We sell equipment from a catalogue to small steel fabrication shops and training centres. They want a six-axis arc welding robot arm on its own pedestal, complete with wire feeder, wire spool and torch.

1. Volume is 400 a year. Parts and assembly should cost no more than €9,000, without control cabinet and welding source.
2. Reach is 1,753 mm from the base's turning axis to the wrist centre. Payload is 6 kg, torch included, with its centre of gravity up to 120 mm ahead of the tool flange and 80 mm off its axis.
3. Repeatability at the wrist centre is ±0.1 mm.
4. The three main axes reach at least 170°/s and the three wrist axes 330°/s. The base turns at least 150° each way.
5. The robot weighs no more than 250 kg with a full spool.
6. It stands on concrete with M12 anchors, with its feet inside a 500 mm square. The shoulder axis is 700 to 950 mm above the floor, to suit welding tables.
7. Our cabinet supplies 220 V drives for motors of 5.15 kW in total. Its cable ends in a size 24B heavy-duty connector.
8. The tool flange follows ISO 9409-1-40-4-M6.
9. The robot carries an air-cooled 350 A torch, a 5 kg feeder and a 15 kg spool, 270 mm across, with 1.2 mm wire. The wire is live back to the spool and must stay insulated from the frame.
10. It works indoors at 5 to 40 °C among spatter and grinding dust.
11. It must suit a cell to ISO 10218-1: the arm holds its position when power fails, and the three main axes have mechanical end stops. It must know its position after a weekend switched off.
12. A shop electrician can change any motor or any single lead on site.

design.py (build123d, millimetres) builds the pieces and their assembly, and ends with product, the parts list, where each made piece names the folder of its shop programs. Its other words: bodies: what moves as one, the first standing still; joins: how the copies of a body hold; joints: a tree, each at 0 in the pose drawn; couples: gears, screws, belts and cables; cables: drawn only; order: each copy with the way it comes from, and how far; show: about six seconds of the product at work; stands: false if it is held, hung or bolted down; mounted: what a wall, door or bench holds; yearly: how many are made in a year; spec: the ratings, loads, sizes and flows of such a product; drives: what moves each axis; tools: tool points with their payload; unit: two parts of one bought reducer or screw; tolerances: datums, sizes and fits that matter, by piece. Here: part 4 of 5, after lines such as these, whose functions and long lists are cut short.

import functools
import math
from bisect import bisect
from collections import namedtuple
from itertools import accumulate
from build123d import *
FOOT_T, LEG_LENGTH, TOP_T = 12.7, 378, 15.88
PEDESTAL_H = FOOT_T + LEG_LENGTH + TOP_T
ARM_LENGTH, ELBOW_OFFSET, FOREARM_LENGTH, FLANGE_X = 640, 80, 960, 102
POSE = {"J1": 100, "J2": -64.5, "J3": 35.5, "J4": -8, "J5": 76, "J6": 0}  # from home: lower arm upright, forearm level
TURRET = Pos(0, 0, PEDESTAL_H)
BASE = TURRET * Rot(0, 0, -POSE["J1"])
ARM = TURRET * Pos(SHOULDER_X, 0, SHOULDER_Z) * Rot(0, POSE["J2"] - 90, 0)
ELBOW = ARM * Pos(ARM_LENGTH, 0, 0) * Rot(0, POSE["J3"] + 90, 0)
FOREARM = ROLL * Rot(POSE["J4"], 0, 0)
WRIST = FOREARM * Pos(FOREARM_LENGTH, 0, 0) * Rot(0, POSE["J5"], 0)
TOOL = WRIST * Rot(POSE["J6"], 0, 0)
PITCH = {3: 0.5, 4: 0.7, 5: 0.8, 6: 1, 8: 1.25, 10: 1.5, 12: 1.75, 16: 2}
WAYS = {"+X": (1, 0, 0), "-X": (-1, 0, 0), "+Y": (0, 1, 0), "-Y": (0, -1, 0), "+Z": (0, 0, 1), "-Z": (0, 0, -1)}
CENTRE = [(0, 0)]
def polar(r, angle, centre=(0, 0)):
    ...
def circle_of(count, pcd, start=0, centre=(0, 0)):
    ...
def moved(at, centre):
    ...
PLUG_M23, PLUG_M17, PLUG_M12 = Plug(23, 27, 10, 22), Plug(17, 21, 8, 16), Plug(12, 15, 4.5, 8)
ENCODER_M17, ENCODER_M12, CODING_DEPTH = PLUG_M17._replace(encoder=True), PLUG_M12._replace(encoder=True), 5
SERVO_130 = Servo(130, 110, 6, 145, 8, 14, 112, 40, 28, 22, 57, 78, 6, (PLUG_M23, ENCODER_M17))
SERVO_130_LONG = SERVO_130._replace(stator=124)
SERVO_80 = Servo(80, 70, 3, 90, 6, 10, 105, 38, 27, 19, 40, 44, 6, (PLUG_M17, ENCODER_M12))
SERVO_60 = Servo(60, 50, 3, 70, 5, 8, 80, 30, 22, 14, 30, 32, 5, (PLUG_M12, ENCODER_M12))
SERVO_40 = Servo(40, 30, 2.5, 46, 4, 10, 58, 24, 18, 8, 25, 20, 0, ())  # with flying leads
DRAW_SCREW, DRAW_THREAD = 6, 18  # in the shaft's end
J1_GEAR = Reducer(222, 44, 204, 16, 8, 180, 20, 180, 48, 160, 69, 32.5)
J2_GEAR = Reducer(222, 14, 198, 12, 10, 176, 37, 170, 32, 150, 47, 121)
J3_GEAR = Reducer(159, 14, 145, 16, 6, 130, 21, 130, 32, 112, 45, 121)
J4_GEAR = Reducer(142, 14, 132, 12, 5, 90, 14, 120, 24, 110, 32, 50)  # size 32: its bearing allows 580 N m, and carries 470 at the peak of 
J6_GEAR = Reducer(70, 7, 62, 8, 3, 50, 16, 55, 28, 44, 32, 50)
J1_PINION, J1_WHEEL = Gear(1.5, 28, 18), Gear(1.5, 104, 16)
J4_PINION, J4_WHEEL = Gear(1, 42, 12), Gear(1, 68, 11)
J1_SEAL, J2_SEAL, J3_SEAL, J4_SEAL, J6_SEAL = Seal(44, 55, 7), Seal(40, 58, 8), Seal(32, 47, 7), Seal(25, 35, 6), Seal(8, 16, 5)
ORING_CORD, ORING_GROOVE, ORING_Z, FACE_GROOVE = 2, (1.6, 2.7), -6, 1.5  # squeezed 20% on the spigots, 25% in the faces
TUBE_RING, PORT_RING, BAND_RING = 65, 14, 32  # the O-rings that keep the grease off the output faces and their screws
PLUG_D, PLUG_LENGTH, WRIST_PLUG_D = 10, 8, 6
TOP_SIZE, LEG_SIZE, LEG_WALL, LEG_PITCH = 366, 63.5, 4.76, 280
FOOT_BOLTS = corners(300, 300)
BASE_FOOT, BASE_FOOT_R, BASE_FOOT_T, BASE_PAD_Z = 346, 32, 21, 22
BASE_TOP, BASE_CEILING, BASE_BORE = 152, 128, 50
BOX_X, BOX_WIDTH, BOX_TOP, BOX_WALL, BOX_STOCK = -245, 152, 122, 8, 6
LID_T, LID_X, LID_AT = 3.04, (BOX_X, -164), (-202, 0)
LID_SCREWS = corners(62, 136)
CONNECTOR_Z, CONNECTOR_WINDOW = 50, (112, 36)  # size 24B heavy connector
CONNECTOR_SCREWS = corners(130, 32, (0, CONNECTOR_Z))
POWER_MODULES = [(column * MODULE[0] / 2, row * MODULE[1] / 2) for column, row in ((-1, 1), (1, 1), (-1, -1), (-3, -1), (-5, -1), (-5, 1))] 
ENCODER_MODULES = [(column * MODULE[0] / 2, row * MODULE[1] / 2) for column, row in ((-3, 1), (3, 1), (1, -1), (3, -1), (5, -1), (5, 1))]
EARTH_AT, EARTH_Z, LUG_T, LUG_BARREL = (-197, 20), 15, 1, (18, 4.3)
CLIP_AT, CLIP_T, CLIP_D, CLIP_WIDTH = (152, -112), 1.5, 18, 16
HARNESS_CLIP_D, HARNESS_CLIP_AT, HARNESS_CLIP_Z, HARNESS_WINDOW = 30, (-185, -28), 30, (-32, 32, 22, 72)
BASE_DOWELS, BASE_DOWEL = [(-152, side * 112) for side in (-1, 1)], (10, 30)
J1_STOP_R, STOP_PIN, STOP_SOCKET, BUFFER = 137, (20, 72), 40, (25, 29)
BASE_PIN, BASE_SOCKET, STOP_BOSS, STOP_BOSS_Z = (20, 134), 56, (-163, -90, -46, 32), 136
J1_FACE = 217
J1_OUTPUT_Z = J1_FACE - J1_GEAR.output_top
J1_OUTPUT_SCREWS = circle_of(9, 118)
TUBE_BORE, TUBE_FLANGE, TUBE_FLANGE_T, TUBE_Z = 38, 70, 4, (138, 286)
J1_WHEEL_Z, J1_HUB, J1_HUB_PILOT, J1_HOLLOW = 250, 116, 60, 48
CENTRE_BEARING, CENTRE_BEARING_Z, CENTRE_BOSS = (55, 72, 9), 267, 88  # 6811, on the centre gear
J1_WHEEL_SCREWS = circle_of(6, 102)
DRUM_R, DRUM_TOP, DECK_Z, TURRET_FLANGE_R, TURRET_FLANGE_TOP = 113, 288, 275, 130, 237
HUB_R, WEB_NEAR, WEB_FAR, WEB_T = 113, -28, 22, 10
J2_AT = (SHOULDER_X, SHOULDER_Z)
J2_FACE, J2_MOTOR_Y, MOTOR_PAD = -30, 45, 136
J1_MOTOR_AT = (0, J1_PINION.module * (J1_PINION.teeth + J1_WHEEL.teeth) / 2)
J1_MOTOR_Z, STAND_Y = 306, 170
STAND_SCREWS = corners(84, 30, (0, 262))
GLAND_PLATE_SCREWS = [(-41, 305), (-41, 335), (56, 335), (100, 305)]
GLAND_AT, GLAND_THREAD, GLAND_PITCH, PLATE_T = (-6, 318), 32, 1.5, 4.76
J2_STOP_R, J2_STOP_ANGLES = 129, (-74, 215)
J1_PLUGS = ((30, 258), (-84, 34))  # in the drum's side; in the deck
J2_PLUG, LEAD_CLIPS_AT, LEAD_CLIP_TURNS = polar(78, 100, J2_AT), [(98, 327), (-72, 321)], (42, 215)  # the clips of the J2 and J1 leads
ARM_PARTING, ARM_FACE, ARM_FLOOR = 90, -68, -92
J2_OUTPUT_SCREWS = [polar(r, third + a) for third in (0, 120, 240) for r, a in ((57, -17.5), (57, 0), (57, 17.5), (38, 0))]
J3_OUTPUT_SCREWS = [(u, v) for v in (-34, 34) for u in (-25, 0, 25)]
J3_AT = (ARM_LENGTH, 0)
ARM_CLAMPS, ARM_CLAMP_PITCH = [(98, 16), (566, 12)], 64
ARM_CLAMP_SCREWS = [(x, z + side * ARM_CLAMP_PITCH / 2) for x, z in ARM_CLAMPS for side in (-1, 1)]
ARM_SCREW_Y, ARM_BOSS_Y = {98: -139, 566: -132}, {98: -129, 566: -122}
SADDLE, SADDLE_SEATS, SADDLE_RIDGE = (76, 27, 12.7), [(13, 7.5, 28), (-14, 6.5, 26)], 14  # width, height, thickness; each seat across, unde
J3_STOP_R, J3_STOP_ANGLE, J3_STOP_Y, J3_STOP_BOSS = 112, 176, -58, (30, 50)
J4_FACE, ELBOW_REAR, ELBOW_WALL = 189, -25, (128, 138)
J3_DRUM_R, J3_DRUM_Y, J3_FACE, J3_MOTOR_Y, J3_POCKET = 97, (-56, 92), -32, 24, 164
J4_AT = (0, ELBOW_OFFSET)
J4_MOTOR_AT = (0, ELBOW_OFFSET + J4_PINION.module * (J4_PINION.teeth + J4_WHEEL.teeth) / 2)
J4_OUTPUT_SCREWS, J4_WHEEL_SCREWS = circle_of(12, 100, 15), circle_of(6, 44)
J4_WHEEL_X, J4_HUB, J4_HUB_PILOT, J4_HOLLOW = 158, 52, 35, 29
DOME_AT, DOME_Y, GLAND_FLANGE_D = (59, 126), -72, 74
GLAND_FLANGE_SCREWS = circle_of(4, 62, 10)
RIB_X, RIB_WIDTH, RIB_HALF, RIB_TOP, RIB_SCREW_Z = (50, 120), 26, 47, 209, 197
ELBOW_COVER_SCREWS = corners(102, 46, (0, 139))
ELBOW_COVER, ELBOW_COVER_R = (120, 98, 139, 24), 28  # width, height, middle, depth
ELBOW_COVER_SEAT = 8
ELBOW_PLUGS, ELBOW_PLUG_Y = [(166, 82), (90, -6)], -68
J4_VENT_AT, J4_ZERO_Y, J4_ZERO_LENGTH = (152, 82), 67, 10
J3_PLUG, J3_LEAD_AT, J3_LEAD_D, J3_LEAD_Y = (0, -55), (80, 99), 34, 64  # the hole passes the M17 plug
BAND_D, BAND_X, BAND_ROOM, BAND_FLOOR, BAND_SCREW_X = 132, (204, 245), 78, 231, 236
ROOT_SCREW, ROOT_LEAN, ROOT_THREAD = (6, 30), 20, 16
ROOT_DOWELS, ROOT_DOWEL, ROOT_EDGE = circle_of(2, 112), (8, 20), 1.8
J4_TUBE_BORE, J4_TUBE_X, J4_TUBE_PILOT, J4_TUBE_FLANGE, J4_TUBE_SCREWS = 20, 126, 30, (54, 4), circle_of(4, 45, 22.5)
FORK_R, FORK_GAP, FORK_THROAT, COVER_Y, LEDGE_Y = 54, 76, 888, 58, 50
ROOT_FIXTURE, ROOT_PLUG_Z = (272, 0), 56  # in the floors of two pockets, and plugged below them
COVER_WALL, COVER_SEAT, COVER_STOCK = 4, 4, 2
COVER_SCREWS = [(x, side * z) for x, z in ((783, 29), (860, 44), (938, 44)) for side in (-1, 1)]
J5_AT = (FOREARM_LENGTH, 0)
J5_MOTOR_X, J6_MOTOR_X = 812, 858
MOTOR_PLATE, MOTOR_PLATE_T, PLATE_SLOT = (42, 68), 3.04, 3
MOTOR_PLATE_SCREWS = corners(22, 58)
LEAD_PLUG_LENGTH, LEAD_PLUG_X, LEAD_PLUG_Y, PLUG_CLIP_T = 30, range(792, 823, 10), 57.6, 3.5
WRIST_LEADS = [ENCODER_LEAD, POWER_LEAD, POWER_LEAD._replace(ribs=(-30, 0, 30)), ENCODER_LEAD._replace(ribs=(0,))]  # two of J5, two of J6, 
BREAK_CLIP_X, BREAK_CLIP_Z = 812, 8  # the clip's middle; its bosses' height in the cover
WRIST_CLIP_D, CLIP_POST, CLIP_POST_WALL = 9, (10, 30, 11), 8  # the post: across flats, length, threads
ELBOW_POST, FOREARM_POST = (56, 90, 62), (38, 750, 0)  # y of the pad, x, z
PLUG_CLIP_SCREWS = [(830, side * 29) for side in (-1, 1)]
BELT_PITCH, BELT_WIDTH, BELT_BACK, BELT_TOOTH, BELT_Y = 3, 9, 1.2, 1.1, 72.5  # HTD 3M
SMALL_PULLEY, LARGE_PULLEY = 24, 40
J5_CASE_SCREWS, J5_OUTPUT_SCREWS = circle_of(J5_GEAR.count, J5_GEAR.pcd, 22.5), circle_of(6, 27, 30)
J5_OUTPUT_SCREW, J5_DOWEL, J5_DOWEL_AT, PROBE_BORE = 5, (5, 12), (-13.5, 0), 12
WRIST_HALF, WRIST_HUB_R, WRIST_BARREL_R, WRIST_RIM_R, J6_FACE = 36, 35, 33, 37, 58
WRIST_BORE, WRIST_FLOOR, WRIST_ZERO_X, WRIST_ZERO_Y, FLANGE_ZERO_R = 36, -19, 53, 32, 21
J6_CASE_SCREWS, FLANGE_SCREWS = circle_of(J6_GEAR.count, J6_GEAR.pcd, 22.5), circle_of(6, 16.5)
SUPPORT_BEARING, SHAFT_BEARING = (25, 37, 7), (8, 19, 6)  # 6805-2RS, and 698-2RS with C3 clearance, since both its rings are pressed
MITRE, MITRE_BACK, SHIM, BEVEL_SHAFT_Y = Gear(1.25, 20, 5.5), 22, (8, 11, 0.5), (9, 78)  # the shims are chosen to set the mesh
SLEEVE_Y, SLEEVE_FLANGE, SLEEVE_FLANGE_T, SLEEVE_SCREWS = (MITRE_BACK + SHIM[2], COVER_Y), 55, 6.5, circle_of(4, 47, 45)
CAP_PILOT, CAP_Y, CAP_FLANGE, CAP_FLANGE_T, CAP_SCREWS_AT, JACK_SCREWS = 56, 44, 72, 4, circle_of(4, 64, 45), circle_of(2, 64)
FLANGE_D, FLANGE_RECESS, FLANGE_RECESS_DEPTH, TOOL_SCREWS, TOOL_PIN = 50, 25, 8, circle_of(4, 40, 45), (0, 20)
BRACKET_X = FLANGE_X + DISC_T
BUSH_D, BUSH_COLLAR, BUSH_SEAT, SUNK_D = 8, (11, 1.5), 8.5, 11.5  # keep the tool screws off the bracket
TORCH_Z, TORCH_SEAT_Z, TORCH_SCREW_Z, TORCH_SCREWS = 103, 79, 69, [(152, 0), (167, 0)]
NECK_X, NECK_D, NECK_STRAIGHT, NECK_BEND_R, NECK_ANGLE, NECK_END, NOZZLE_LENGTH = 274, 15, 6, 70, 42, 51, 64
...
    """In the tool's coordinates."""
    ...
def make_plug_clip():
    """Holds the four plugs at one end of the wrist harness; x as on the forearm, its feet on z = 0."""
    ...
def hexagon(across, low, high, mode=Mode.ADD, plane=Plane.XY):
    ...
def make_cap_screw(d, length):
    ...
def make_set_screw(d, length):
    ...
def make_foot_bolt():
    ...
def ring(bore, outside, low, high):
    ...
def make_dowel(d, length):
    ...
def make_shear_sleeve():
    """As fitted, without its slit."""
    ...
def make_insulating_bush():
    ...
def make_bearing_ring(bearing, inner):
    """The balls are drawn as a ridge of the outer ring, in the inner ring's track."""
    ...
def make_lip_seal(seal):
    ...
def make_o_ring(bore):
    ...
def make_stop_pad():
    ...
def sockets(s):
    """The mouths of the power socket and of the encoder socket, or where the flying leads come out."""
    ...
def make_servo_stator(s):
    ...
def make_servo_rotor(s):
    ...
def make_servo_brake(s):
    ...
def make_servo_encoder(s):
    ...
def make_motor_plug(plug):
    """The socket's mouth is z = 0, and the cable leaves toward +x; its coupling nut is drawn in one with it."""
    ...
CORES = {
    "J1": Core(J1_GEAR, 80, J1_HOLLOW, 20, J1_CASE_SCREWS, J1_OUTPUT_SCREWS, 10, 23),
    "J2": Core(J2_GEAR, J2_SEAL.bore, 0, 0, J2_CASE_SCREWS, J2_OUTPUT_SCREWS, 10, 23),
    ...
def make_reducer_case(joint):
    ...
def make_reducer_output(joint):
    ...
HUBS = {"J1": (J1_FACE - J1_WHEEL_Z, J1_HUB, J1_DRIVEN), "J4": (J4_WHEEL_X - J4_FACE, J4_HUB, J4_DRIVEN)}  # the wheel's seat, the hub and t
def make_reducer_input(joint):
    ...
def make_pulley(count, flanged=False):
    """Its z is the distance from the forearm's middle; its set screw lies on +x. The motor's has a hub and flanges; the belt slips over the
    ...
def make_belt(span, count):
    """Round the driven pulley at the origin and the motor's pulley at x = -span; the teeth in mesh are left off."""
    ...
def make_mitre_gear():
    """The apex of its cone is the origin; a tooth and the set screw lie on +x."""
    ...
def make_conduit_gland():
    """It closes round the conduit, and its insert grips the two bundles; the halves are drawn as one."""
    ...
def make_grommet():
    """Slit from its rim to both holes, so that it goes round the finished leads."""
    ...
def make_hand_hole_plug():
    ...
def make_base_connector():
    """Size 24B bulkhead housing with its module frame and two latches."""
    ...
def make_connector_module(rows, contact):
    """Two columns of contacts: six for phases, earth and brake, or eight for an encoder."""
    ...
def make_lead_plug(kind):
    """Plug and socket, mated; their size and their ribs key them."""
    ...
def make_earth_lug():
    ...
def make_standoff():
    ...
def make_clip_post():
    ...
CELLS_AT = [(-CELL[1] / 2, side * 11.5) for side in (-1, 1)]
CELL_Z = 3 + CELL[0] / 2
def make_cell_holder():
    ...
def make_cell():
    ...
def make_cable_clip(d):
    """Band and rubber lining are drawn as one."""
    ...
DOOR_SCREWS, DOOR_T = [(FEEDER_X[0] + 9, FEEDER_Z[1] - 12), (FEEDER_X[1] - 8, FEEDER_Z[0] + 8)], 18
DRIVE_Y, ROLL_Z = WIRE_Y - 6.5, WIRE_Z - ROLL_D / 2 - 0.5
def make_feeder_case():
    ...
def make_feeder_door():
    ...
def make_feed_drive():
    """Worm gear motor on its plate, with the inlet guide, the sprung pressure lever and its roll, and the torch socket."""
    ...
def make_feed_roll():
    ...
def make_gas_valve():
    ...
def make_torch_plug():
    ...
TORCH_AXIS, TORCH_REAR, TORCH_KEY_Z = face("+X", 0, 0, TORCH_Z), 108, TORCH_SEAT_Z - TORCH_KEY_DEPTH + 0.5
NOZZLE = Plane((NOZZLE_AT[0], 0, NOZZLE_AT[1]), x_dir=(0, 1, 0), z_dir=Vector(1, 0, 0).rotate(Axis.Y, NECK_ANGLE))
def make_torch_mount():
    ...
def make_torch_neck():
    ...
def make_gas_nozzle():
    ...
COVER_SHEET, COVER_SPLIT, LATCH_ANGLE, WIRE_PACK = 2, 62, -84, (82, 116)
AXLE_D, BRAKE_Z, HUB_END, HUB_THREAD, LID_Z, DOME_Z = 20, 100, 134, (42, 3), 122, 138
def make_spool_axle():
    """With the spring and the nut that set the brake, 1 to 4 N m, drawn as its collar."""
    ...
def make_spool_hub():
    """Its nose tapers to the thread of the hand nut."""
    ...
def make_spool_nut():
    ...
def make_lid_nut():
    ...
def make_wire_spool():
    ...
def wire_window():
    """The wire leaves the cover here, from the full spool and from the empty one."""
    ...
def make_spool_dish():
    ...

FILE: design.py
def make_spool_lid():
    r, t, top = SPOOL_COVER_R, COVER_SHEET, LID_Z
    with BuildPart() as lid:
        turned([(3.3, DOME_Z), (42, DOME_Z, 3), (46, top, 3), (r - 3, top), (r + 0.2, COVER_SPLIT + 2), (r + 0.2, COVER_SPLIT - 8), (r + 0.2 + t, COVER_SPLIT - 8), (r + 1.5, top + t, 3),
                (46 + t, top + t, 2), (42 + t, DOME_Z + t, 4), (3.3, DOME_Z + t)])
        prism([polar(out, LATCH_ANGLE + a) for out, a in ((r + 1, -9), (r + 9, -4), (r + 9, 4), (r + 1, 9), (r + 1, 0))], COVER_SPLIT + 8, top - 4)
        wire_window()
    return lid.part


GUIDE_LENGTH = 34


def make_wire_guide():
    """Its z points along the conduit, from the middle of its post."""
    r, neck = POST_D / 2, GUIDE_THREAD / 2
    with BuildPart() as guide:
        turned([(4, -r - 2), (neck, -r - 2), (neck, r), (7, r), (7, GUIDE_LENGTH - 8), (5.5, GUIDE_LENGTH), (1.5, GUIDE_LENGTH), (1.5, 4 - r)])
        hexagon(17, r, r + 6)
        bores(CENTRE, 3, 0, GUIDE_LENGTH)
    return guide.part


# ================================================================ places
def on(frame, way, level, at=CENTRE):
    return [frame * p for p in places(way, level, at)]


def seat(frame, way, level, u=0, v=0, turn=0):
    return frame * face(way, level, u, v).location * Rot(0, 0, turn)


def upright(frame, way, level, u=0, v=0):
    """As seat, with its x along the frame's z."""
    return frame * Plane(face(way, level, u, v).origin, x_dir=(0, 0, 1), z_dir=WAYS[way]).location


FLIP = Rot(180, 0, 0)
LID = seat(BASE, "+Z", BOX_TOP, *LID_AT)
BOARD_PLACE, HOLDER = LID * Pos(*BOARD_AT, -STANDOFF_H) * FLIP, LID * Pos(*HOLDER_AT) * FLIP
CONNECTOR, EARTH = seat(BASE, "-X", BOX_X, 0, CONNECTOR_Z), seat(BASE, "+Z", EARTH_Z, *EARTH_AT)
MODULES = [on(BASE, "-X", BOX_X, moved(at, (0, CONNECTOR_Z))) for at in (POWER_MODULES, ENCODER_MODULES)]
CASE = {"J1": seat(TURRET, "-Z", J1_FACE), "J2": seat(TURRET, "-Y", J2_FACE, *J2_AT), "J3": seat(ELBOW, "-Y", J3_FACE),
        "J4": seat(ELBOW, "+X", J4_FACE, *J4_AT), "J5": seat(FOREARM, "+Y", -LEDGE_Y, *J5_AT), "J6": seat(WRIST, "+X", J6_FACE)}
OUTPUT = {"J1": seat(BASE, "-Z", J1_FACE), "J2": seat(ARM, "-Y", J2_FACE), "J3": seat(ARM, "-Y", J3_FACE, *J3_AT),
          "J4": seat(FOREARM, "+X", J4_FACE), "J5": seat(WRIST, "+Y", -LEDGE_Y), "J6": seat(TOOL, "+X", J6_FACE)}
J6_INPUT = upright(WRIST, "+X", 0) * Rot(0, 0, 180 / MITRE.teeth)
INPUT = {**CASE, "J5": upright(FOREARM, "+Y", -LEDGE_Y, *J5_AT), "J6": J6_INPUT * Pos(0, 0, J6_FACE)}
SERVOS = {"J1": SERVO_130, "J2": SERVO_130_LONG, "J3": SERVO_80, "J4": SERVO_60, "J5": SERVO_40, "J6": SERVO_40}
MOTOR = {"J1": seat(TURRET, "+Z", J1_MOTOR_Z, *J1_MOTOR_AT, 180), "J2": seat(TURRET, "+Y", J2_MOTOR_Y, *J2_AT, 90), "J3": seat(ELBOW, "+Y", J3_MOTOR_Y, turn=-90),
         "J4": seat(ELBOW, "-X", ELBOW_WALL[0], *J4_MOTOR_AT, 180), "J5": upright(FOREARM, "+Y", -LEDGE_Y, J5_MOTOR_X), "J6": upright(FOREARM, "-Y", LEDGE_Y, J6_MOTOR_X)}
ROTOR = {**MOTOR, "J1": MOTOR["J1"] * Rot(0, 0, 180 / J1_PINION.teeth), "J2": seat(TURRET, "+Y", J2_MOTOR_Y, *J2_AT), "J3": seat(ELBOW, "+Y", J3_MOTOR_Y)}
PINION = {j: ROTOR[j] * Pos(0, 0, -SERVOS[j].shaft_length) for j in ("J1", "J4")}
J1_WHEEL_PLACE, J4_WHEEL_PLACE = seat(TURRET, "+Z", J1_WHEEL_Z), seat(ELBOW, "+X", J4_WHEEL_X - J4_WHEEL.width, *J4_AT)
STOP_PINS = [seat(BASE, "+Z", STOP_BOSS_Z - BASE_SOCKET, -J1_STOP_R), seat(TURRET, "-Z", J1_FACE + STOP_SOCKET, J1_STOP_R)]
J2_PADS = [seat(TURRET, "-Y", J2_FACE, *polar(J2_STOP_R, angle, J2_AT), angle + turn) for angle, turn in zip(J2_STOP_ANGLES, (90, -90))]  # x toward the pad
STOPS = [J2_PADS[0], seat(ARM, "+Y", J3_STOP_Y, *polar(J3_STOP_R, J3_STOP_ANGLE, J3_AT), 90 - J3_STOP_ANGLE)]
STOP_PADS = [*J2_PADS, STOPS[1], STOPS[1] * Rot(0, 0, 180)]
CENTRE_BEARING_PLACE = seat(TURRET, "+Z", CENTRE_BEARING_Z)
PLUG_TURNS = {"J1": (-110, -90), "J2": (180, 180), "J3": (0, 0), "J4": (90, 180)}  # the way that the power plug and the encoder plug look, from the motor's rear
PLUGS = {(j, k): MOTOR[j] * Plane(sockets(SERVOS[j])[k], x_dir=(0, 0, 1), z_dir=(1, 0, 0)).location * Rot(0, 0, turn) for j, turns in PLUG_TURNS.items() for k, turn in enumerate(turns)}
PLUG_CLIPS = [seat(FOREARM, "+Y", LEDGE_Y), upright(ELBOW, "+X", ELBOW_REAR - BREAK_CLIP_Z, 0, ELBOW_COVER[2] - BREAK_CLIP_X)]

LEAD_PLUGS = [[clip * Pos(x, 0, LEAD_PLUG_Y - LEDGE_Y) * Rot(90, 0, 0) for clip in PLUG_CLIPS] for x in LEAD_PLUG_X]
GLANDS = [seat(TURRET, "-Y", J2_FACE, *GLAND_AT), seat(ELBOW, "-Y", DOME_Y, *DOME_AT)]
MOTOR_PLATES = [seat(FOREARM, "-Y", -LEDGE_Y, J5_MOTOR_X), seat(FOREARM, "+Y", LEDGE_Y, J6_MOTOR_X)]
WRIST_COVERS = [seat(FOREARM, "-Y", -COVER_Y), seat(FOREARM, "+Y", COVER_Y)]
BEVEL_SHAFT, SLEEVE = upright(WRIST, "+Y", 0), seat(WRIST, "+Y", 0)
PULLEYS = [upright(FOREARM, "-Y", 0, J5_MOTOR_X), upright(FOREARM, "+Y", 0, J6_MOTOR_X), BEVEL_SHAFT, upright(FOREARM, "-Y", 0, *J5_AT)]
SHAFT_BEARINGS = [SLEEVE * Pos(0, 0, z) for z in (SLEEVE_Y[0], OUTER_BEARING_Y)]
SUPPORT, CAP = SLEEVE * Pos(0, 0, SUPPORT_Y), seat(FOREARM, "+Y", 0, *J5_AT)
SPOOL = seat(TURRET, "+Y", SPOOL_Y, *SPOOL_AT)
POST = seat(TURRET, "+Y", SPOOL_Y, *GUIDE_AT, -96)
GUIDE = seat(POST, "+X", 0, 0, GUIDE_Z)
CLIPS = [seat(BASE, "+Z", BASE_PAD_Z, *CLIP_AT), *[seat(TURRET, "+Y", WEB_FAR, *at, turn) for at, turn in zip(LEAD_CLIPS_AT, LEAD_CLIP_TURNS)]]
HARNESS_CLIP = seat(BASE, "+Z", HARNESS_CLIP_Z, *HARNESS_CLIP_AT)
CLIP_POSTS = [seat(ELBOW, "-Y", *ELBOW_POST), seat(FOREARM, "-Y", *FOREARM_POST, 180)]
WRIST_CLIPS = [post * Pos(0, 0, CLIP_POST[1]) for post in CLIP_POSTS]
SADDLES = [upright(ARM, "-X", x + SADDLE[2] / 2, ARM_BOSS_Y[x], z) for x, z in ARM_CLAMPS]
PORT_RINGS = [*on(ARM, "+Y", ARM_OUTPUT_Y - FACE_GROOVE / 2, [(0, 0), J3_AT]), seat(WRIST, "+Y", J5_OUTPUT_Y + FACE_GROOVE / 2)]
TORCH_PLUG = seat(ELBOW, "+X", FEEDER_X[1] + 3, WIRE_Y, WIRE_Z)
LEG_TURNS = [BASE * Rot(0, 0, a) * Pos(LEG_PITCH / 2, LEG_PITCH / 2, -PEDESTAL_H) for a in range(0, 360, 90)]


def motor_screws(joint):
    return on(MOTOR[joint], "+Z", SERVOS[joint].flange, circle_of(4, SERVOS[joint].pcd, 45))


def case_screws(joint):
    g = CORES[joint].gear
    return on(CASE[joint], "+Z" if g.flange > 0 else "-Z", g.flange, CORES[joint].case_screws)


def plugs_of(plug):
    return [key for key in PLUGS if SERVOS[key[0]].plugs[key[1]] == plug]


def stop_screws(blocks, level=STOP_BLOCK_SEAT):
    return [p for block in blocks for p in on(block, "+Z", level, STOP_HOLES)]


def both_sides(level, at):
    return on(FOREARM, "-Y", -level, at) + on(FOREARM, "+Y", level, at)


# Cap screws are class 12.9, torqued and set with medium thread lock, but for those in plastics, at the clear spool cover and on lids that are opened for service.
# Elbow, forearm and wrist body are heat treated to T6; in them most screws engage two diameters or more, and all take the torque of class 8.8.
# Set screws are locked too. Grease plugs, the J4 motor's screws, the heads of the J5 output screws, the flanges of the J1 and J4 motors and the rims of the covers are set with liquid sealant
# name: thread, length, link, places
CAP_SCREWS = {
    "Lid screw": (5, 12, "base", on(LID, "+Z", LID_T, LID_SCREWS)),
    "Board screw": (3, 6, "base", on(BOARD_PLACE, "+Z", BOARD_T, BOARD_SCREWS)),
    "Holder screw": (3, 6, "base", on(HOLDER, "+Z", 3, HOLDER_SCREWS)),
    "Connector screw": (4, 12, "base", on(BASE, "-X", BOX_X - 5, CONNECTOR_SCREWS)),
    "Earth screw": (5, 8, "base", on(EARTH, "+Z", LUG_T)),
    "Clip screw": (6, 10, "base", on(CLIPS[0], "+Z", CLIP_T)),
    "Harness clip screw": (6, 12, "base", on(HARNESS_CLIP, "+Z", CLIP_T)),
    "J1 output screw": (10, 40, "base", on(BASE, "-Z", BASE_CEILING, J1_OUTPUT_SCREWS)),
    "J1 case screw": (8, 60, "turret", case_screws("J1")),
    "J1 wheel screw": (5, 25, "J1 input", on(J1_WHEEL_PLACE, "+Z", J1_WHEEL.width, J1_WHEEL_SCREWS)),
    "J1 motor screw": (8, 30, "turret", motor_screws("J1")),
    "J2 case screw": (10, 30, "turret", case_screws("J2")),
    "J2 motor screw": (8, 30, "turret", motor_screws("J2")),
    "J2 draw screw": (DRAW_SCREW, 30, "J2 rotor", on(CASE["J2"], "+Z", CORES["J2"].top)),
    "J2 stop screw": (8, 40, "turret", stop_screws(STOPS[:1])),
    "Gland plate screw": (5, 12, "turret", on(TURRET, "-Y", J2_FACE - PLATE_T, GLAND_PLATE_SCREWS)),
    "Lead clip screw": (6, 10, "turret", [seat(clip, "+Z", CLIP_T) for clip in CLIPS[1:]]),
    "Stand screw": (10, 25, "turret", on(TURRET, "+Y", SPOOL_Y, STAND_SCREWS)),
    "Axle screw": (8, 20, "turret", on(TURRET, "-Y", STAND_Y, moved(AXLE_SCREWS, SPOOL_AT))),
    "Dish screw": (5, 10, "turret", on(SPOOL, "+Z", COVER_SHEET, DISH_SCREWS)),
    "Guide screw": (8, 30, "turret", on(TURRET, "-Y", STAND_Y, [GUIDE_AT])),
    "J2 output screw": (10, 35, "lower arm", on(ARM, "-Y", ARM_FLOOR, J2_OUTPUT_SCREWS)),
    "J3 stop screw": (8, 40, "lower arm", stop_screws(STOPS[1:])),
    "Arm clamp screw": (6, 20, "lower arm", [seat(ARM, "-Y", ARM_SCREW_Y[x], x, z) for x, z in ARM_CLAMP_SCREWS]),
    "J3 output screw": (12, 35, "lower arm", on(ARM, "-Y", ARM_FLOOR, moved(J3_OUTPUT_SCREWS, J3_AT))),
    "J3 case screw": (6, 30, "elbow", case_screws("J3")),
    "J3 motor screw": (6, 25, "elbow", motor_screws("J3")),
    "J3 draw screw": (DRAW_SCREW, 30, "J3 rotor", on(CASE["J3"], "+Z", CORES["J3"].top)),
    "Elbow blanking screw": (6, 8, "elbow", on(ELBOW, "-Y", J3_DRUM_Y[0], ELBOW_PLUGS[1:])),
    "Gland flange screw": (5, 12, "elbow", on(GLANDS[1], "+Z", PLATE_T, GLAND_FLANGE_SCREWS)),
    "J4 case screw": (J4_GEAR.screw, 25, "elbow", case_screws("J4")),
    "J4 wheel screw": (4, 20, "J4 input", on(J4_WHEEL_PLACE, "-Z", 0, J4_WHEEL_SCREWS)),
    "J4 motor screw": (5, 20, "elbow", motor_screws("J4")),
    "Elbow cover screw": (5, 16, "elbow", on(ELBOW, "-X", ELBOW_REAR - ELBOW_COVER_SEAT, ELBOW_COVER_SCREWS)),
    "Break clip screw": (4, 12, "elbow", on(PLUG_CLIPS[1], "+Z", PLUG_CLIP_T, PLUG_CLIP_SCREWS)),
    "Elbow clip screw": (6, 10, "elbow", on(WRIST_CLIPS[0], "+Z", CLIP_T)),
    "Elbow post screw": (6, 16, "elbow", on(CLIP_POSTS[0], "-Z", -CLIP_POST_WALL)),
    "Feeder bracket screw, thread lock": (8, 20, "elbow", [p for way, side in (("-Y", -1), ("+Y", 1)) for p in on(ELBOW, way, side * (RIB_HALF + PLATE_T), RIB_SCREWS)]),
    "Feeder screw": (6, 25, "elbow", on(ELBOW, "-Z", BRACKET_TOP - PLATE_T, FEEDER_SCREWS)),
    "Feeder door screw": (4, 30, "elbow", on(ELBOW, "+Y", FEEDER_Y[1] + DOOR_T, DOOR_SCREWS)),
    "J4 output screw": (5, 25, "forearm", on(FOREARM, "+X", BAND_SCREW_X, J4_OUTPUT_SCREWS)),
    "Root screw": (*ROOT_SCREW, "forearm", [FOREARM * place for place in ROOT_SEATS]),
    "Forearm clip screw": (6, 10, "forearm", on(WRIST_CLIPS[1], "+Z", CLIP_T)),
    "Forearm post screw": (6, 16, "forearm", on(CLIP_POSTS[1], "-Z", -CLIP_POST_WALL)),
    "Tube screw": (4, 12, "forearm", on(FOREARM, "+X", J4_TUBE_END, J4_TUBE_SCREWS)),
    "Bearing cap screw": (4, 16, "forearm", on(CAP, "+Z", COVER_Y, CAP_SCREWS_AT)),
    "Plug clip screw": (4, 12, "forearm", on(FOREARM, "+Y", LEDGE_Y + PLUG_CLIP_T, PLUG_CLIP_SCREWS)),
    "J5 case screw": (4, 20, "forearm", case_screws("J5")),
    "Wrist motor screw": (4, 12, "forearm", [p for plate in MOTOR_PLATES for p in on(plate, "+Z", MOTOR_PLATE_T, circle_of(4, SERVO_40.pcd, 45))]),
    "Motor plate screw": (4, 12, "forearm", [p for plate in MOTOR_PLATES for p in on(plate, "+Z", MOTOR_PLATE_T, MOTOR_PLATE_SCREWS)]),
    "Wrist cover screw": (4, 12, "forearm", both_sides(COVER_Y + COVER_SEAT, COVER_SCREWS)),
    "J5 output screw": (J5_OUTPUT_SCREW, 16, "wrist", on(WRIST, "+Y", WRIST_FLOOR, J5_OUTPUT_SCREWS)),
    "Sleeve screw": (3, 10, "wrist", on(SLEEVE, "+Z", SLEEVE_SEAT, SLEEVE_SCREWS)),
    "J6 case screw": (3, 16, "wrist", case_screws("J6")),
    "Flange screw": (4, 12, "tool", on(TOOL, "+X", FLANGE_X - FLANGE_RECESS_DEPTH, FLANGE_SCREWS)),
    "Tool screw": (6, 35, "tool", on(TOOL, "+X", BRACKET_X + BUSH_SEAT + BUSH_COLLAR[1], TOOL_SCREWS)),
    "Torch screw": (6, 25, "tool", on(TOOL, "-Z", TORCH_SCREW_Z, TORCH_SCREWS)),
}
SET_SCREWS = {
    "J1 pinion set screw": (5, 6, [seat(PINION["J1"], "+Y", SERVO_130.shaft / 2 + 6, 0, J1_DRIVER.screw_z)]),
    "J4 pinion set screw": (4, 6, [seat(PINION["J4"], "+Y", SERVO_60.shaft / 2 + 6, 0, J4_DRIVER.screw_z)]),
    "Pulley set screw": (3, 5, [seat(p, "+X", FLAT_R + 5, 0, y) for p, y in zip(PULLEYS, (PULLEY_SCREW_Y, PULLEY_SCREW_Y, BELT_Y, BELT_Y))]),
    "Mitre set screw": (3, 5, [seat(p, "+X", FLAT_R + 5, 0, MITRE_SCREW) for p in (BEVEL_SHAFT, J6_INPUT)]),
    "Grease plug": (PLUG_D, PLUG_LENGTH, [seat(TURRET, "-Y", -106, *J1_PLUGS[0]), seat(TURRET, "+Z", DRUM_TOP - 4, *J1_PLUGS[1]), seat(TURRET, "+Y", WEB_FAR + 2, *J2_PLUG), *on(ARM, "-Y", ARM_FLOOR, [(0, 0), J3_AT]),
                                          seat(ELBOW, "+Y", J3_MOTOR_Y, *J3_PLUG), seat(ELBOW, "-Y", ELBOW_PLUG_Y, *ELBOW_PLUGS[0]), seat(ELBOW, "+Y", -ELBOW_PLUG_Y, *J4_VENT_AT)]),
    "Wrist grease plug": (WRIST_PLUG_D, 6, [seat(WRIST, way, side * (WRIST_HUB_R - 0.5)) for way, side in (("+Z", 1), ("-Z", -1))]),
    "Root plug": (6, 6, [seat(FOREARM, way, side * ROOT_PLUG_Z, *ROOT_FIXTURE) for way, side in (("+Z", 1), ("-Z", -1))]),
}


def screws(name):
    d, length, *_, where = CAP_SCREWS.get(name) or SET_SCREWS[name]
    screw = (make_cap_screw if name in CAP_SCREWS else make_set_screw)(d, length)
    return [p * screw for p in where]


def each(where, piece):
    return [p * piece for p in where]


if __name__ == "__main__":
    assembly = Compound(children=[
        *each(LEG_TURNS, make_pedestal_foot()),  # Pedestal foot
        *each([p * Pos(0, 0, FOOT_T) for p in LEG_TURNS], make_pedestal_leg()),  # Pedestal leg
        BASE * make_pedestal_top(),  # Pedestal top-1
        seat(BASE, "+Z", -TOP_T) * make_hand_hole_plug(),  # Hand hole plug-1
        *each(on(BASE, "+Z", -BASE_DOWEL[1] / 2, BASE_DOWELS), make_dowel(*BASE_DOWEL)),  # Base dowel
        BASE * make_base(),  # Base-1
        *each(on(BASE, "+Z", BASE_PAD_Z, FOOT_BOLTS), ring(17, 30, 0, 3)),  # Foot washer
        *each(on(BASE, "+Z", BASE_PAD_Z + 3, FOOT_BOLTS), make_foot_bolt()),  # Foot bolt
        *each(CLIPS, make_cable_clip(CLIP_D)),  # Cable clip
        HARNESS_CLIP * make_cable_clip(HARNESS_CLIP_D),  # Harness clip-1
        *each(WRIST_CLIPS, make_cable_clip(WRIST_CLIP_D)),  # Wrist lead clip
        *each(CLIP_POSTS, make_clip_post()),  # Clip post
        CONNECTOR * make_base_connector(),  # Base connector-1
        *each(MODULES[0], make_connector_module(3, 3.6)),  # Power module
        *each(MODULES[1], make_connector_module(4, 2.4)),  # Encoder module
        EARTH * make_earth_lug(),  # Earth lug-1
        LID * make_box_lid(),  # Box lid-1
        *each(on(LID, "-Z", 0, moved(BOARD_SCREWS, BOARD_AT)), make_standoff()),  # Standoff
        BOARD_PLACE * make_battery_board(),  # Battery board-1
        HOLDER * make_cell_holder(),  # Cell holder-1
        *each([seat(HOLDER, "+X", x, y, CELL_Z + 0.02) for x, y in CELLS_AT], make_cell()),  # Encoder backup cell
        STOP_PINS[0] * make_base_stop_pin(),  # Base stop pin-1
        STOP_PINS[1] * make_stop_pin(),  # Stop pin-1
        BASE * make_j1_cable_tube(),  # J1 cable tube-1
        *each([seat(BASE, "-Z", TUBE_Z[0]), seat(BASE, "+Z", TUBE_Z[1])], make_j1_liner()),  # J1 liner
        seat(BASE, "+Z", J1_OUTPUT_Z - FACE_GROOVE / 2) * make_o_ring(TUBE_RING),  # Tube O-ring-1
        TURRET * make_turret(),  # Turret-1
        seat(TURRET, "-Z", J1_SEAL_Z + J1_SEAL.width) * make_lip_seal(J1_SEAL),  # J1 lip seal-1
        CENTRE_BEARING_PLACE * make_bearing_ring(CENTRE_BEARING, True),  # Centre bearing inner ring-1
        CENTRE_BEARING_PLACE * make_bearing_ring(CENTRE_BEARING, False),  # Centre bearing outer ring-1
        J1_WHEEL_PLACE * make_j1_wheel(),  # J1 wheel-1
        PINION["J1"] * make_j1_pinion(),  # J1 pinion-1
        STOP_PINS[1] * ring(STOP_PIN[0], BUFFER[0], STOP_PIN[1] - BUFFER[1] - 1, STOP_PIN[1] - 1),  # Stop buffer-1
        *each(stop_screws(STOPS, 0), make_shear_sleeve()),  # Shear sleeve
        *each(STOPS, make_stop_block()),  # Stop block
        *each(STOP_PADS, make_stop_pad()),  # Stop pad
        GLANDS[0] * make_gland_plate(),  # Gland plate-1
        *each([p * Pos(0, 0, PLATE_T) for p in GLANDS], make_conduit_gland()),  # Conduit gland
        *each(GLANDS, ring(GLAND_THREAD, 37, -5, 0)),  # Gland ring nut
        seat(TURRET, "-Y", J2_SEAL_Y, *J2_AT) * make_lip_seal(J2_SEAL),  # J2 lip seal-1
        ARM * make_lower_arm(),  # Lower arm-1
        *each(SADDLES, make_cable_saddle()),  # Cable saddle
        *each(PORT_RINGS, make_o_ring(PORT_RING)),  # Port O-ring
        ELBOW * make_elbow(),  # Elbow-1
        seat(ELBOW, "-Y", J3_SEAL_Y) * make_lip_seal(J3_SEAL),  # J3 lip seal-1
        seat(ELBOW, "+X", ELBOW_WALL[1] - J4_SEAL.width, *J4_AT) * make_lip_seal(J4_SEAL),  # J4 lip seal-1
        GLANDS[1] * make_gland_flange(),  # Gland flange-1
        seat(ELBOW, "+Y", J3_LEAD_Y, *J3_LEAD_AT) * make_grommet(),  # Grommet-1
        seat(ELBOW, "-X", ELBOW_REAR, 0, ELBOW_COVER[2]) * make_elbow_cover(),  # Elbow cover-1
        J4_WHEEL_PLACE * make_j4_wheel(),  # J4 wheel-1
        PINION["J4"] * make_j4_pinion(),  # J4 pinion-1
        seat(FOREARM, "+X", 0) * make_j4_band(),  # J4 band-1
        *each([seat(FOREARM, "+X", x) for x in (J4_OUTPUT_X + FACE_GROOVE / 2, BAND_FLOOR - FACE_GROOVE / 2)], make_o_ring(BAND_RING)),  # Band O-ring
        seat(FOREARM, "+X", 0) * make_j4_cable_tube(),  # J4 cable tube-1
        *each([seat(FOREARM, "-X", J4_TUBE_X), seat(FOREARM, "+X", J4_TUBE_END)], make_j4_liner()),  # J4 liner
        *each(on(FOREARM, "+X", BAND_X[1] - ROOT_DOWEL[1] / 2, ROOT_DOWELS), make_dowel(*ROOT_DOWEL)),  # Root dowel
        FOREARM * make_forearm(),  # Forearm-1
        *each(MOTOR_PLATES, make_motor_plate()),  # Motor plate
        *each(PULLEYS[:2], make_pulley(SMALL_PULLEY, True)),  # Motor pulley
        PULLEYS[2] * make_pulley(SMALL_PULLEY),  # J6 pulley-1
        PULLEYS[3] * make_pulley(LARGE_PULLEY),  # J5 pulley-1
        *each(PLUG_CLIPS, make_plug_clip()),  # Plug clip
        *each(LEAD_PLUGS[0], make_lead_plug(WRIST_LEADS[0])),  # J5 encoder plug
        *each(LEAD_PLUGS[1], make_lead_plug(WRIST_LEADS[1])),  # J5 power plug
        *each(LEAD_PLUGS[2], make_lead_plug(WRIST_LEADS[2])),  # J6 power plug
        *each(LEAD_PLUGS[3], make_lead_plug(WRIST_LEADS[3])),  # J6 encoder plug
        seat(FOREARM, "-Y", -BELT_Y, *J5_AT) * make_belt(FOREARM_LENGTH - J5_MOTOR_X, LARGE_PULLEY),  # J5 belt-1
        seat(FOREARM, "+Y", BELT_Y, *J5_AT) * make_belt(FOREARM_LENGTH - J6_MOTOR_X, SMALL_PULLEY),  # J6 belt-1
        *each(WRIST_COVERS, make_wrist_cover()),  # Wrist cover
        WRIST * make_wrist_body(),  # Wrist body-1
        seat(WRIST, "+Y", J5_OUTPUT_Y - J5_DOWEL[1] / 2, *J5_DOWEL_AT) * make_dowel(*J5_DOWEL),  # J5 dowel-1
        SLEEVE * make_bevel_sleeve(),  # Bevel sleeve-1
        SLEEVE * Pos(0, 0, WRIST_HALF - FACE_GROOVE / 2) * make_o_ring(WRIST_BORE),  # Sleeve O-ring-1
        seat(SLEEVE, "-Z", J6_SEAL_Y + J6_SEAL.width) * make_lip_seal(J6_SEAL),  # J6 lip seal-1
        CAP * make_bearing_cap(),  # Bearing cap-1
        SUPPORT * make_bearing_ring(SUPPORT_BEARING, True),  # Support bearing inner ring-1
        SUPPORT * make_bearing_ring(SUPPORT_BEARING, False),  # Support bearing outer ring-1
        *each(SHAFT_BEARINGS, make_bearing_ring(SHAFT_BEARING, True)),  # Shaft bearing inner ring

        *each(SHAFT_BEARINGS, make_bearing_ring(SHAFT_BEARING, False)),  # Shaft bearing outer ring
        BEVEL_SHAFT * make_bevel_shaft(),  # Bevel shaft-1
        *each((BEVEL_SHAFT, J6_INPUT), make_mitre_gear()),  # Mitre gear
        *each((BEVEL_SHAFT, J6_INPUT), ring(SHIM[0] + 0.1, SHIM[1], MITRE_BACK, MITRE_BACK + SHIM[2])),  # Mitre shim
        seat(TOOL, "+X", J6_OUTPUT_X) * make_tool_flange(),  # Tool flange-1
        seat(TOOL, "+X", FLANGE_X - 7, *TOOL_PIN) * make_dowel(5.99, 30),  # Tool pin-1
        seat(TOOL, "+X", FLANGE_X) * make_insulating_disc(),  # Insulating disc-1
        TOOL * make_torch_bracket(),  # Torch bracket-1
        *each(on(TOOL, "+X", BRACKET_X + BUSH_SEAT, TOOL_SCREWS), make_insulating_bush()),  # Insulating bush
        TOOL * make_torch_mount(),  # Torch mount-1
        TOOL * TORCH_AXIS.location * ring(6, 18, NECK_X - 9, NECK_X),  # Neck nut-1
        TOOL * make_torch_neck(),  # Torch neck-1
        TOOL * NOZZLE.location * make_gas_nozzle(),  # Gas nozzle-1
        TOOL * NOZZLE.location * ring(1.3, 8, 0, NOZZLE_LENGTH - 2),  # Contact tip-1
        *each([ELBOW * Pos(RIB_MIDDLE, 0) * Rot(0, 0, turn) for turn in (0, 180)], make_feeder_bracket()),  # Feeder bracket
        seat(ELBOW, "+Z", BRACKET_TOP) * make_feeder_pad(),  # Feeder pad-1
        ELBOW * make_feeder_case(),  # Feeder case-1
        ELBOW * make_feeder_door(),  # Feeder door-1
        ELBOW * make_feed_drive(),  # Feed motor-1
        seat(ELBOW, "+Y", DRIVE_Y, ROLL_X, ROLL_Z) * make_feed_roll(),  # Feed roll-1
        ELBOW * make_gas_valve(),  # Gas valve-1
        TORCH_PLUG * make_torch_plug(),  # Torch plug-1
        seat(TURRET, "-Y", SPOOL_Y) * make_spool_stand(),  # Spool stand-1
        SPOOL * make_spool_dish(),  # Spool dish-1
        SPOOL * make_spool_axle(),  # Spool axle-1
        SPOOL * make_spool_hub(),  # Spool hub-1
        SPOOL * Pos(0, 0, SPOOL_Z) * make_wire_spool(),  # Wire spool-1
        SPOOL * Pos(0, 0, SPOOL_Z + SPOOL_WIDTH) * make_spool_nut(),  # Spool nut-1
        SPOOL * make_spool_lid(),  # Spool lid-1
        SPOOL * Pos(0, 0, DOME_Z + COVER_SHEET) * make_lid_nut(),  # Lid nut-1
        POST * make_guide_post(),  # Guide post-1
        GUIDE * make_wire_guide(),  # Wire guide-1
        *each([PLUGS[key] for key in plugs_of(PLUG_M23)], make_motor_plug(PLUG_M23)),  # M23 power plug
        *each([PLUGS[key] for key in plugs_of(PLUG_M17)], make_motor_plug(PLUG_M17)),  # M17 power plug
        *each([PLUGS[key] for key in plugs_of(PLUG_M12)], make_motor_plug(PLUG_M12)),  # M12 power plug
        *each([PLUGS[key] for key in plugs_of(ENCODER_M17)], make_motor_plug(ENCODER_M17)),  # M17 encoder plug
        *each([PLUGS[key] for key in plugs_of(ENCODER_M12)], make_motor_plug(ENCODER_M12)),  # M12 encoder plug
        MOTOR["J1"] * make_servo_stator(SERVOS["J1"]),  # J1 motor stator-1
        ROTOR["J1"] * make_servo_rotor(SERVOS["J1"]),  # J1 motor rotor-1
        MOTOR["J1"] * make_servo_brake(SERVOS["J1"]),  # J1 brake-1
        MOTOR["J1"] * make_servo_encoder(SERVOS["J1"]),  # J1 encoder-1
        CASE["J1"] * make_reducer_case("J1"),  # J1 reducer case-1
        OUTPUT["J1"] * make_reducer_output("J1"),  # J1 reducer output-1
        INPUT["J1"] * make_reducer_input("J1"),  # J1 reducer input-1
        CASE["J1"] * Pos(0, 0, ORING_Z) * make_o_ring(J1_GEAR.spigot - 2 * ORING_CORD),  # J1 O-ring-1
        MOTOR["J2"] * make_servo_stator(SERVOS["J2"]),  # J2 motor stator-1
        ROTOR["J2"] * make_servo_rotor(SERVOS["J2"]),  # J2 motor rotor-1
        MOTOR["J2"] * make_servo_brake(SERVOS["J2"]),  # J2 brake-1
        MOTOR["J2"] * make_servo_encoder(SERVOS["J2"]),  # J2 encoder-1
        CASE["J2"] * make_reducer_case("J2"),  # J2 reducer case-1
        OUTPUT["J2"] * make_reducer_output("J2"),  # J2 reducer output-1
        INPUT["J2"] * make_reducer_input("J2"),  # J2 reducer input-1
        CASE["J2"] * Pos(0, 0, ORING_Z) * make_o_ring(J2_GEAR.spigot - 2 * ORING_CORD),  # J2 O-ring-1
        MOTOR["J3"] * make_servo_stator(SERVOS["J3"]),  # J3 motor stator-1
        ROTOR["J3"] * make_servo_rotor(SERVOS["J3"]),  # J3 motor rotor-1
        MOTOR["J3"] * make_servo_brake(SERVOS["J3"]),  # J3 brake-1
        MOTOR["J3"] * make_servo_encoder(SERVOS["J3"]),  # J3 encoder-1
        CASE["J3"] * make_reducer_case("J3"),  # J3 reducer case-1
        OUTPUT["J3"] * make_reducer_output("J3"),  # J3 reducer output-1
        INPUT["J3"] * make_reducer_input("J3"),  # J3 reducer input-1
        CASE["J3"] * Pos(0, 0, ORING_Z) * make_o_ring(J3_GEAR.spigot - 2 * ORING_CORD),  # J3 O-ring-1
        MOTOR["J4"] * make_servo_stator(SERVOS["J4"]),  # J4 motor stator-1
        ROTOR["J4"] * make_servo_rotor(SERVOS["J4"]),  # J4 motor rotor-1
        MOTOR["J4"] * make_servo_brake(SERVOS["J4"]),  # J4 brake-1
        MOTOR["J4"] * make_servo_encoder(SERVOS["J4"]),  # J4 encoder-1
        CASE["J4"] * make_reducer_case("J4"),  # J4 reducer case-1
        OUTPUT["J4"] * make_reducer_output("J4"),  # J4 reducer output-1
        INPUT["J4"] * make_reducer_input("J4"),  # J4 reducer input-1
        CASE["J4"] * Pos(0, 0, ORING_Z) * make_o_ring(J4_GEAR.spigot - 2 * ORING_CORD),  # J4 O-ring-1
        MOTOR["J5"] * make_servo_stator(SERVOS["J5"]),  # J5 motor stator-1
        ROTOR["J5"] * make_servo_rotor(SERVOS["J5"]),  # J5 motor rotor-1
        MOTOR["J5"] * make_servo_brake(SERVOS["J5"]),  # J5 brake-1
        MOTOR["J5"] * make_servo_encoder(SERVOS["J5"]),  # J5 encoder-1
        CASE["J5"] * make_reducer_case("J5"),  # J5 reducer case-1
        OUTPUT["J5"] * make_reducer_output("J5"),  # J5 reducer output-1
        INPUT["J5"] * make_reducer_input("J5"),  # J5 reducer input-1
        MOTOR["J6"] * make_servo_stator(SERVOS["J6"]),  # J6 motor stator-1
        ROTOR["J6"] * make_servo_rotor(SERVOS["J6"]),  # J6 motor rotor-1
        MOTOR["J6"] * make_servo_brake(SERVOS["J6"]),  # J6 brake-1
        MOTOR["J6"] * make_servo_encoder(SERVOS["J6"]),  # J6 encoder-1
        CASE["J6"] * make_reducer_case("J6"),  # J6 reducer case-1
        OUTPUT["J6"] * make_reducer_output("J6"),  # J6 reducer output-1
        INPUT["J6"] * make_reducer_input("J6"),  # J6 reducer input-1
        CASE["J6"] * Pos(0, 0, ORING_Z) * make_o_ring(J6_GEAR.spigot - 2 * ORING_CORD),  # J6 O-ring-1
        *screws("Lid screw"),  # Lid screw
        *screws("Board screw"),  # Board screw
        *screws("Holder screw"),  # Holder screw
        *screws("Connector screw"),  # Connector screw
        *screws("Earth screw"),  # Earth screw
        *screws("Clip screw"),  # Clip screw
        *screws("Harness clip screw"),  # Harness clip screw
        *screws("J1 output screw"),  # J1 output screw
        *screws("J1 case screw"),  # J1 case screw
        *screws("J1 wheel screw"),  # J1 wheel screw
        *screws("J1 motor screw"),  # J1 motor screw
        *screws("J2 case screw"),  # J2 case screw
        *screws("J2 motor screw"),  # J2 motor screw
        *screws("J2 draw screw"),  # J2 draw screw
        *screws("J2 stop screw"),  # J2 stop screw
        *screws("Gland plate screw"),  # Gland plate screw
        *screws("Lead clip screw"),  # Lead clip screw
        *screws("Stand screw"),  # Stand screw
        *screws("Axle screw"),  # Axle screw
        *screws("Dish screw"),  # Dish screw
        *screws("Guide screw"),  # Guide screw
        *screws("J2 output screw"),  # J2 output screw
        *screws("J3 stop screw"),  # J3 stop screw
        *screws("Arm clamp screw"),  # Arm clamp screw
        *screws("J3 output screw"),  # J3 output screw
        *screws("J3 case screw"),  # J3 case screw
        *screws("J3 motor screw"),  # J3 motor screw
        *screws("J3 draw screw"),  # J3 draw screw
        *screws("Elbow blanking screw"),  # Elbow blanking screw
        *screws("Gland flange screw"),  # Gland flange screw
        *screws("J4 case screw"),  # J4 case screw
        *screws("J4 wheel screw"),  # J4 wheel screw
        *screws("J4 motor screw"),  # J4 motor screw
        *screws("Elbow cover screw"),  # Elbow cover screw
        *screws("Break clip screw"),  # Break clip screw
        *screws("Elbow clip screw"),  # Elbow clip screw
        *screws("Elbow post screw"),  # Elbow post screw
        *screws("Feeder bracket screw, thread lock"),  # Feeder bracket screw, thread lock
        *screws("Feeder screw"),  # Feeder screw
        *screws("Feeder door screw"),  # Feeder door screw
        *screws("J4 output screw"),  # J4 output screw
        *screws("Root screw"),  # Root screw
        *screws("Forearm clip screw"),  # Forearm clip screw
        *screws("Forearm post screw"),  # Forearm post screw
        *screws("Tube screw"),  # Tube screw
        *screws("Bearing cap screw"),  # Bearing cap screw
        *screws("Plug clip screw"),  # Plug clip screw
        *screws("J5 case screw"),  # J5 case screw
        *screws("Wrist motor screw"),  # Wrist motor screw
        *screws("Motor plate screw"),  # Motor plate screw
        *screws("Wrist cover screw"),  # Wrist cover screw
        *screws("J5 output screw"),  # J5 output screw
        *screws("Sleeve screw"),  # Sleeve screw
        *screws("J6 case screw"),  # J6 case screw
        *screws("Flange screw"),  # Flange screw
        *screws("Tool screw"),  # Tool screw
        *screws("Torch screw"),  # Torch screw
        *screws("J1 pinion set screw"),  # J1 pinion set screw
        *screws("J4 pinion set screw"),  # J4 pinion set screw
        *screws("Pulley set screw"),  # Pulley set screw
        *screws("Mitre set screw"),  # Mitre set screw
        *screws("Grease plug"),  # Grease plug
        *screws("Wrist grease plug"),  # Wrist grease plug
        *screws("Root plug"),  # Root plug
    ])


# ================================================================ the product
def point(frame, *p):
    return [round(v, 3) for v in (frame * Pos(*p)).position]


def heading(frame, *d):
    return [round(v, 5) for v in ((frame * Pos(*d)).position - frame.position).normalized()]


def all_of(name, count=None):
    return [f"{name}-{k + 1}" for k in range(count or len((CAP_SCREWS.get(name) or SET_SCREWS[name])[-1]))]


def made(name, material, finish):
    return {name: {"folder": name.lower().replace(" ", "_"), "material": material, "finish": finish}}


def bought(name, sold_as, material, finish, grams, threads=()):
    return {name: {"bought": sold_as, "material": material, "finish": finish, "grams": grams, **({"threads": list(threads)} if threads else {})}}


def threads(way, level, at, d, depth, male=False, pitch=None):
    return [{"male": male, "d": d, "pitch": pitch or PITCH[d], "from": point(p, 0, 0, 0), "to": point(p, 0, 0, -depth)} for p in places(way, level, at)]


RED, BLACK, GREEN, STEEL, ALUMINIUM = "#d8202c paint", "black paint", "#2c3f28 paint", "alloy steel 42CrMo4", "aluminium 6061-T6"
MOTOR_DATA = {  # name, brake in N m, grams of stator, rotor, brake and encoder
    SERVO_130: ("AC servo motor 130 frame 1.8 kW 220 V 5.7 N m 3000 rpm", 12, (4900, 2200, 1600, 400)),
    SERVO_130_LONG: ("AC servo motor 130 frame 2 kW 220 V 6.4 N m 3000 rpm", 12, (5400, 2450, 1600, 400)),
    SERVO_80: ("AC servo motor 80 frame 750 W 220 V 2.4 N m 3000 rpm", 3.2, (2100, 750, 650, 150)),
    SERVO_60: ("AC servo motor 60 frame 400 W 220 V 1.27 N m 3000 rpm", 1.5, (1000, 350, 350, 100)),
    SERVO_40: ("AC servo motor 40 frame 100 W 220 V 0.32 N m 3000 rpm", 0.35, (380, 110, 160, 50)),
}
REDUCER_DATA = {  # name, finish of the case, grams of case, output and input
    "J1": ("hollow cycloidal reducer RV-50C class 32.5:1 with angular contact main bearings and centre gear", "steel", (5800, 7600, 1200)),
    "J2": ("cycloidal reducer RV-80E class 121:1 with angular contact main bearings and input gear", "blackened steel", (4600, 7900, 600)),
    "J3": ("cycloidal reducer RV-42N class 121:1 with angular contact main bearings and input gear", RED, (2100, 3900, 300)),
    "J4": ("hollow strain wave reducer size 32 50:1 with crossed roller bearing for 580 N m", "blackened steel", (1450, 1250, 400)),
    "J5": ("strain wave reducer size 17 50:1 with crossed roller bearing and input shaft", "steel", (390, 240, 25)),
    "J6": ("strain wave reducer size 14 50:1 with crossed roller bearing and input shaft", "blackened steel", (243, 200, 27)),
}
JOINTS = list(POSE)


def plug_name(plug):
    return f"M{plug.thread} {'encoder' if plug.encoder else 'power'} plug"


def drive_pieces(j):
    s, c = SERVOS[j], CORES[j]
    (motor, brake, grams), (gear, finish, (case, output, shaft)) = MOTOR_DATA[s], REDUCER_DATA[j]
    seal = "shaft oil seal, " * (j in HUBS)  # the shafts of the J1 and J4 motors stand in the grease of their spur gears
    motor += f" with {seal}24 V holding brake {brake} N m and 23-bit absolute encoder"
    hub = threads("-Z", HUBS[j][0], HUBS[j][2].screws, HUBS[j][2].screw, 11) if j in HUBS else ()
    pins = [threads("+X", x, [(y, z)], plug.thread, plug.grip, True, 1) for (x, y, z), plug in zip(sockets(s), s.plugs)]
    return {**bought(f"{j} motor stator", motor, ALUMINIUM, BLACK, grams[0], pins[0] if pins else threads("-Z", 0, circle_of(4, s.pcd, 45), s.screw, s.flange)),
            **bought(f"{j} motor rotor", motor, STEEL, "steel", grams[1], threads("-Z", -s.shaft_length, CENTRE, DRAW_SCREW, DRAW_THREAD) if s.key else ()),
            **bought(f"{j} brake", motor, STEEL, "dark grey paint", grams[2]),
            **bought(f"{j} encoder", motor, "PA6-GF30", "black plastic", grams[3], pins[1] if pins else ()), **bought(f"{j} reducer case", gear, STEEL, finish, case),
            **bought(f"{j} reducer output", gear, STEEL, "blackened steel" if j in ("J1", "J6") else "steel", output, threads("+Z", c.gear.output_top, c.output_screws, c.output_screw, c.thread)),
            **bought(f"{j} reducer input", gear, STEEL, "steel", shaft, hub)}


FEEDER, TORCH = "wire feeder 24 V 80 W with worm gear motor, encoder and gas valve", "air-cooled robot MIG torch 350 A with collision switch"
SPOOL_HOLDER, GLAND_SIZE = "spool holder for 15 kg with insulating hub, drive pin, adjustable friction brake and hand nut", f"M{GLAND_THREAD}x{GLAND_PITCH}"
LEAD_NAMES = ["J5 encoder plug", "J5 power plug", "J6 power plug", "J6 encoder plug"]
BASE_CONNECTOR = "heavy-duty connector size 24B, keyed, 500 V, with earth and 12 clip-in modules: six with 6 power contacts of 16 A, six with 8 shielded signal contacts"
PIECES = {}
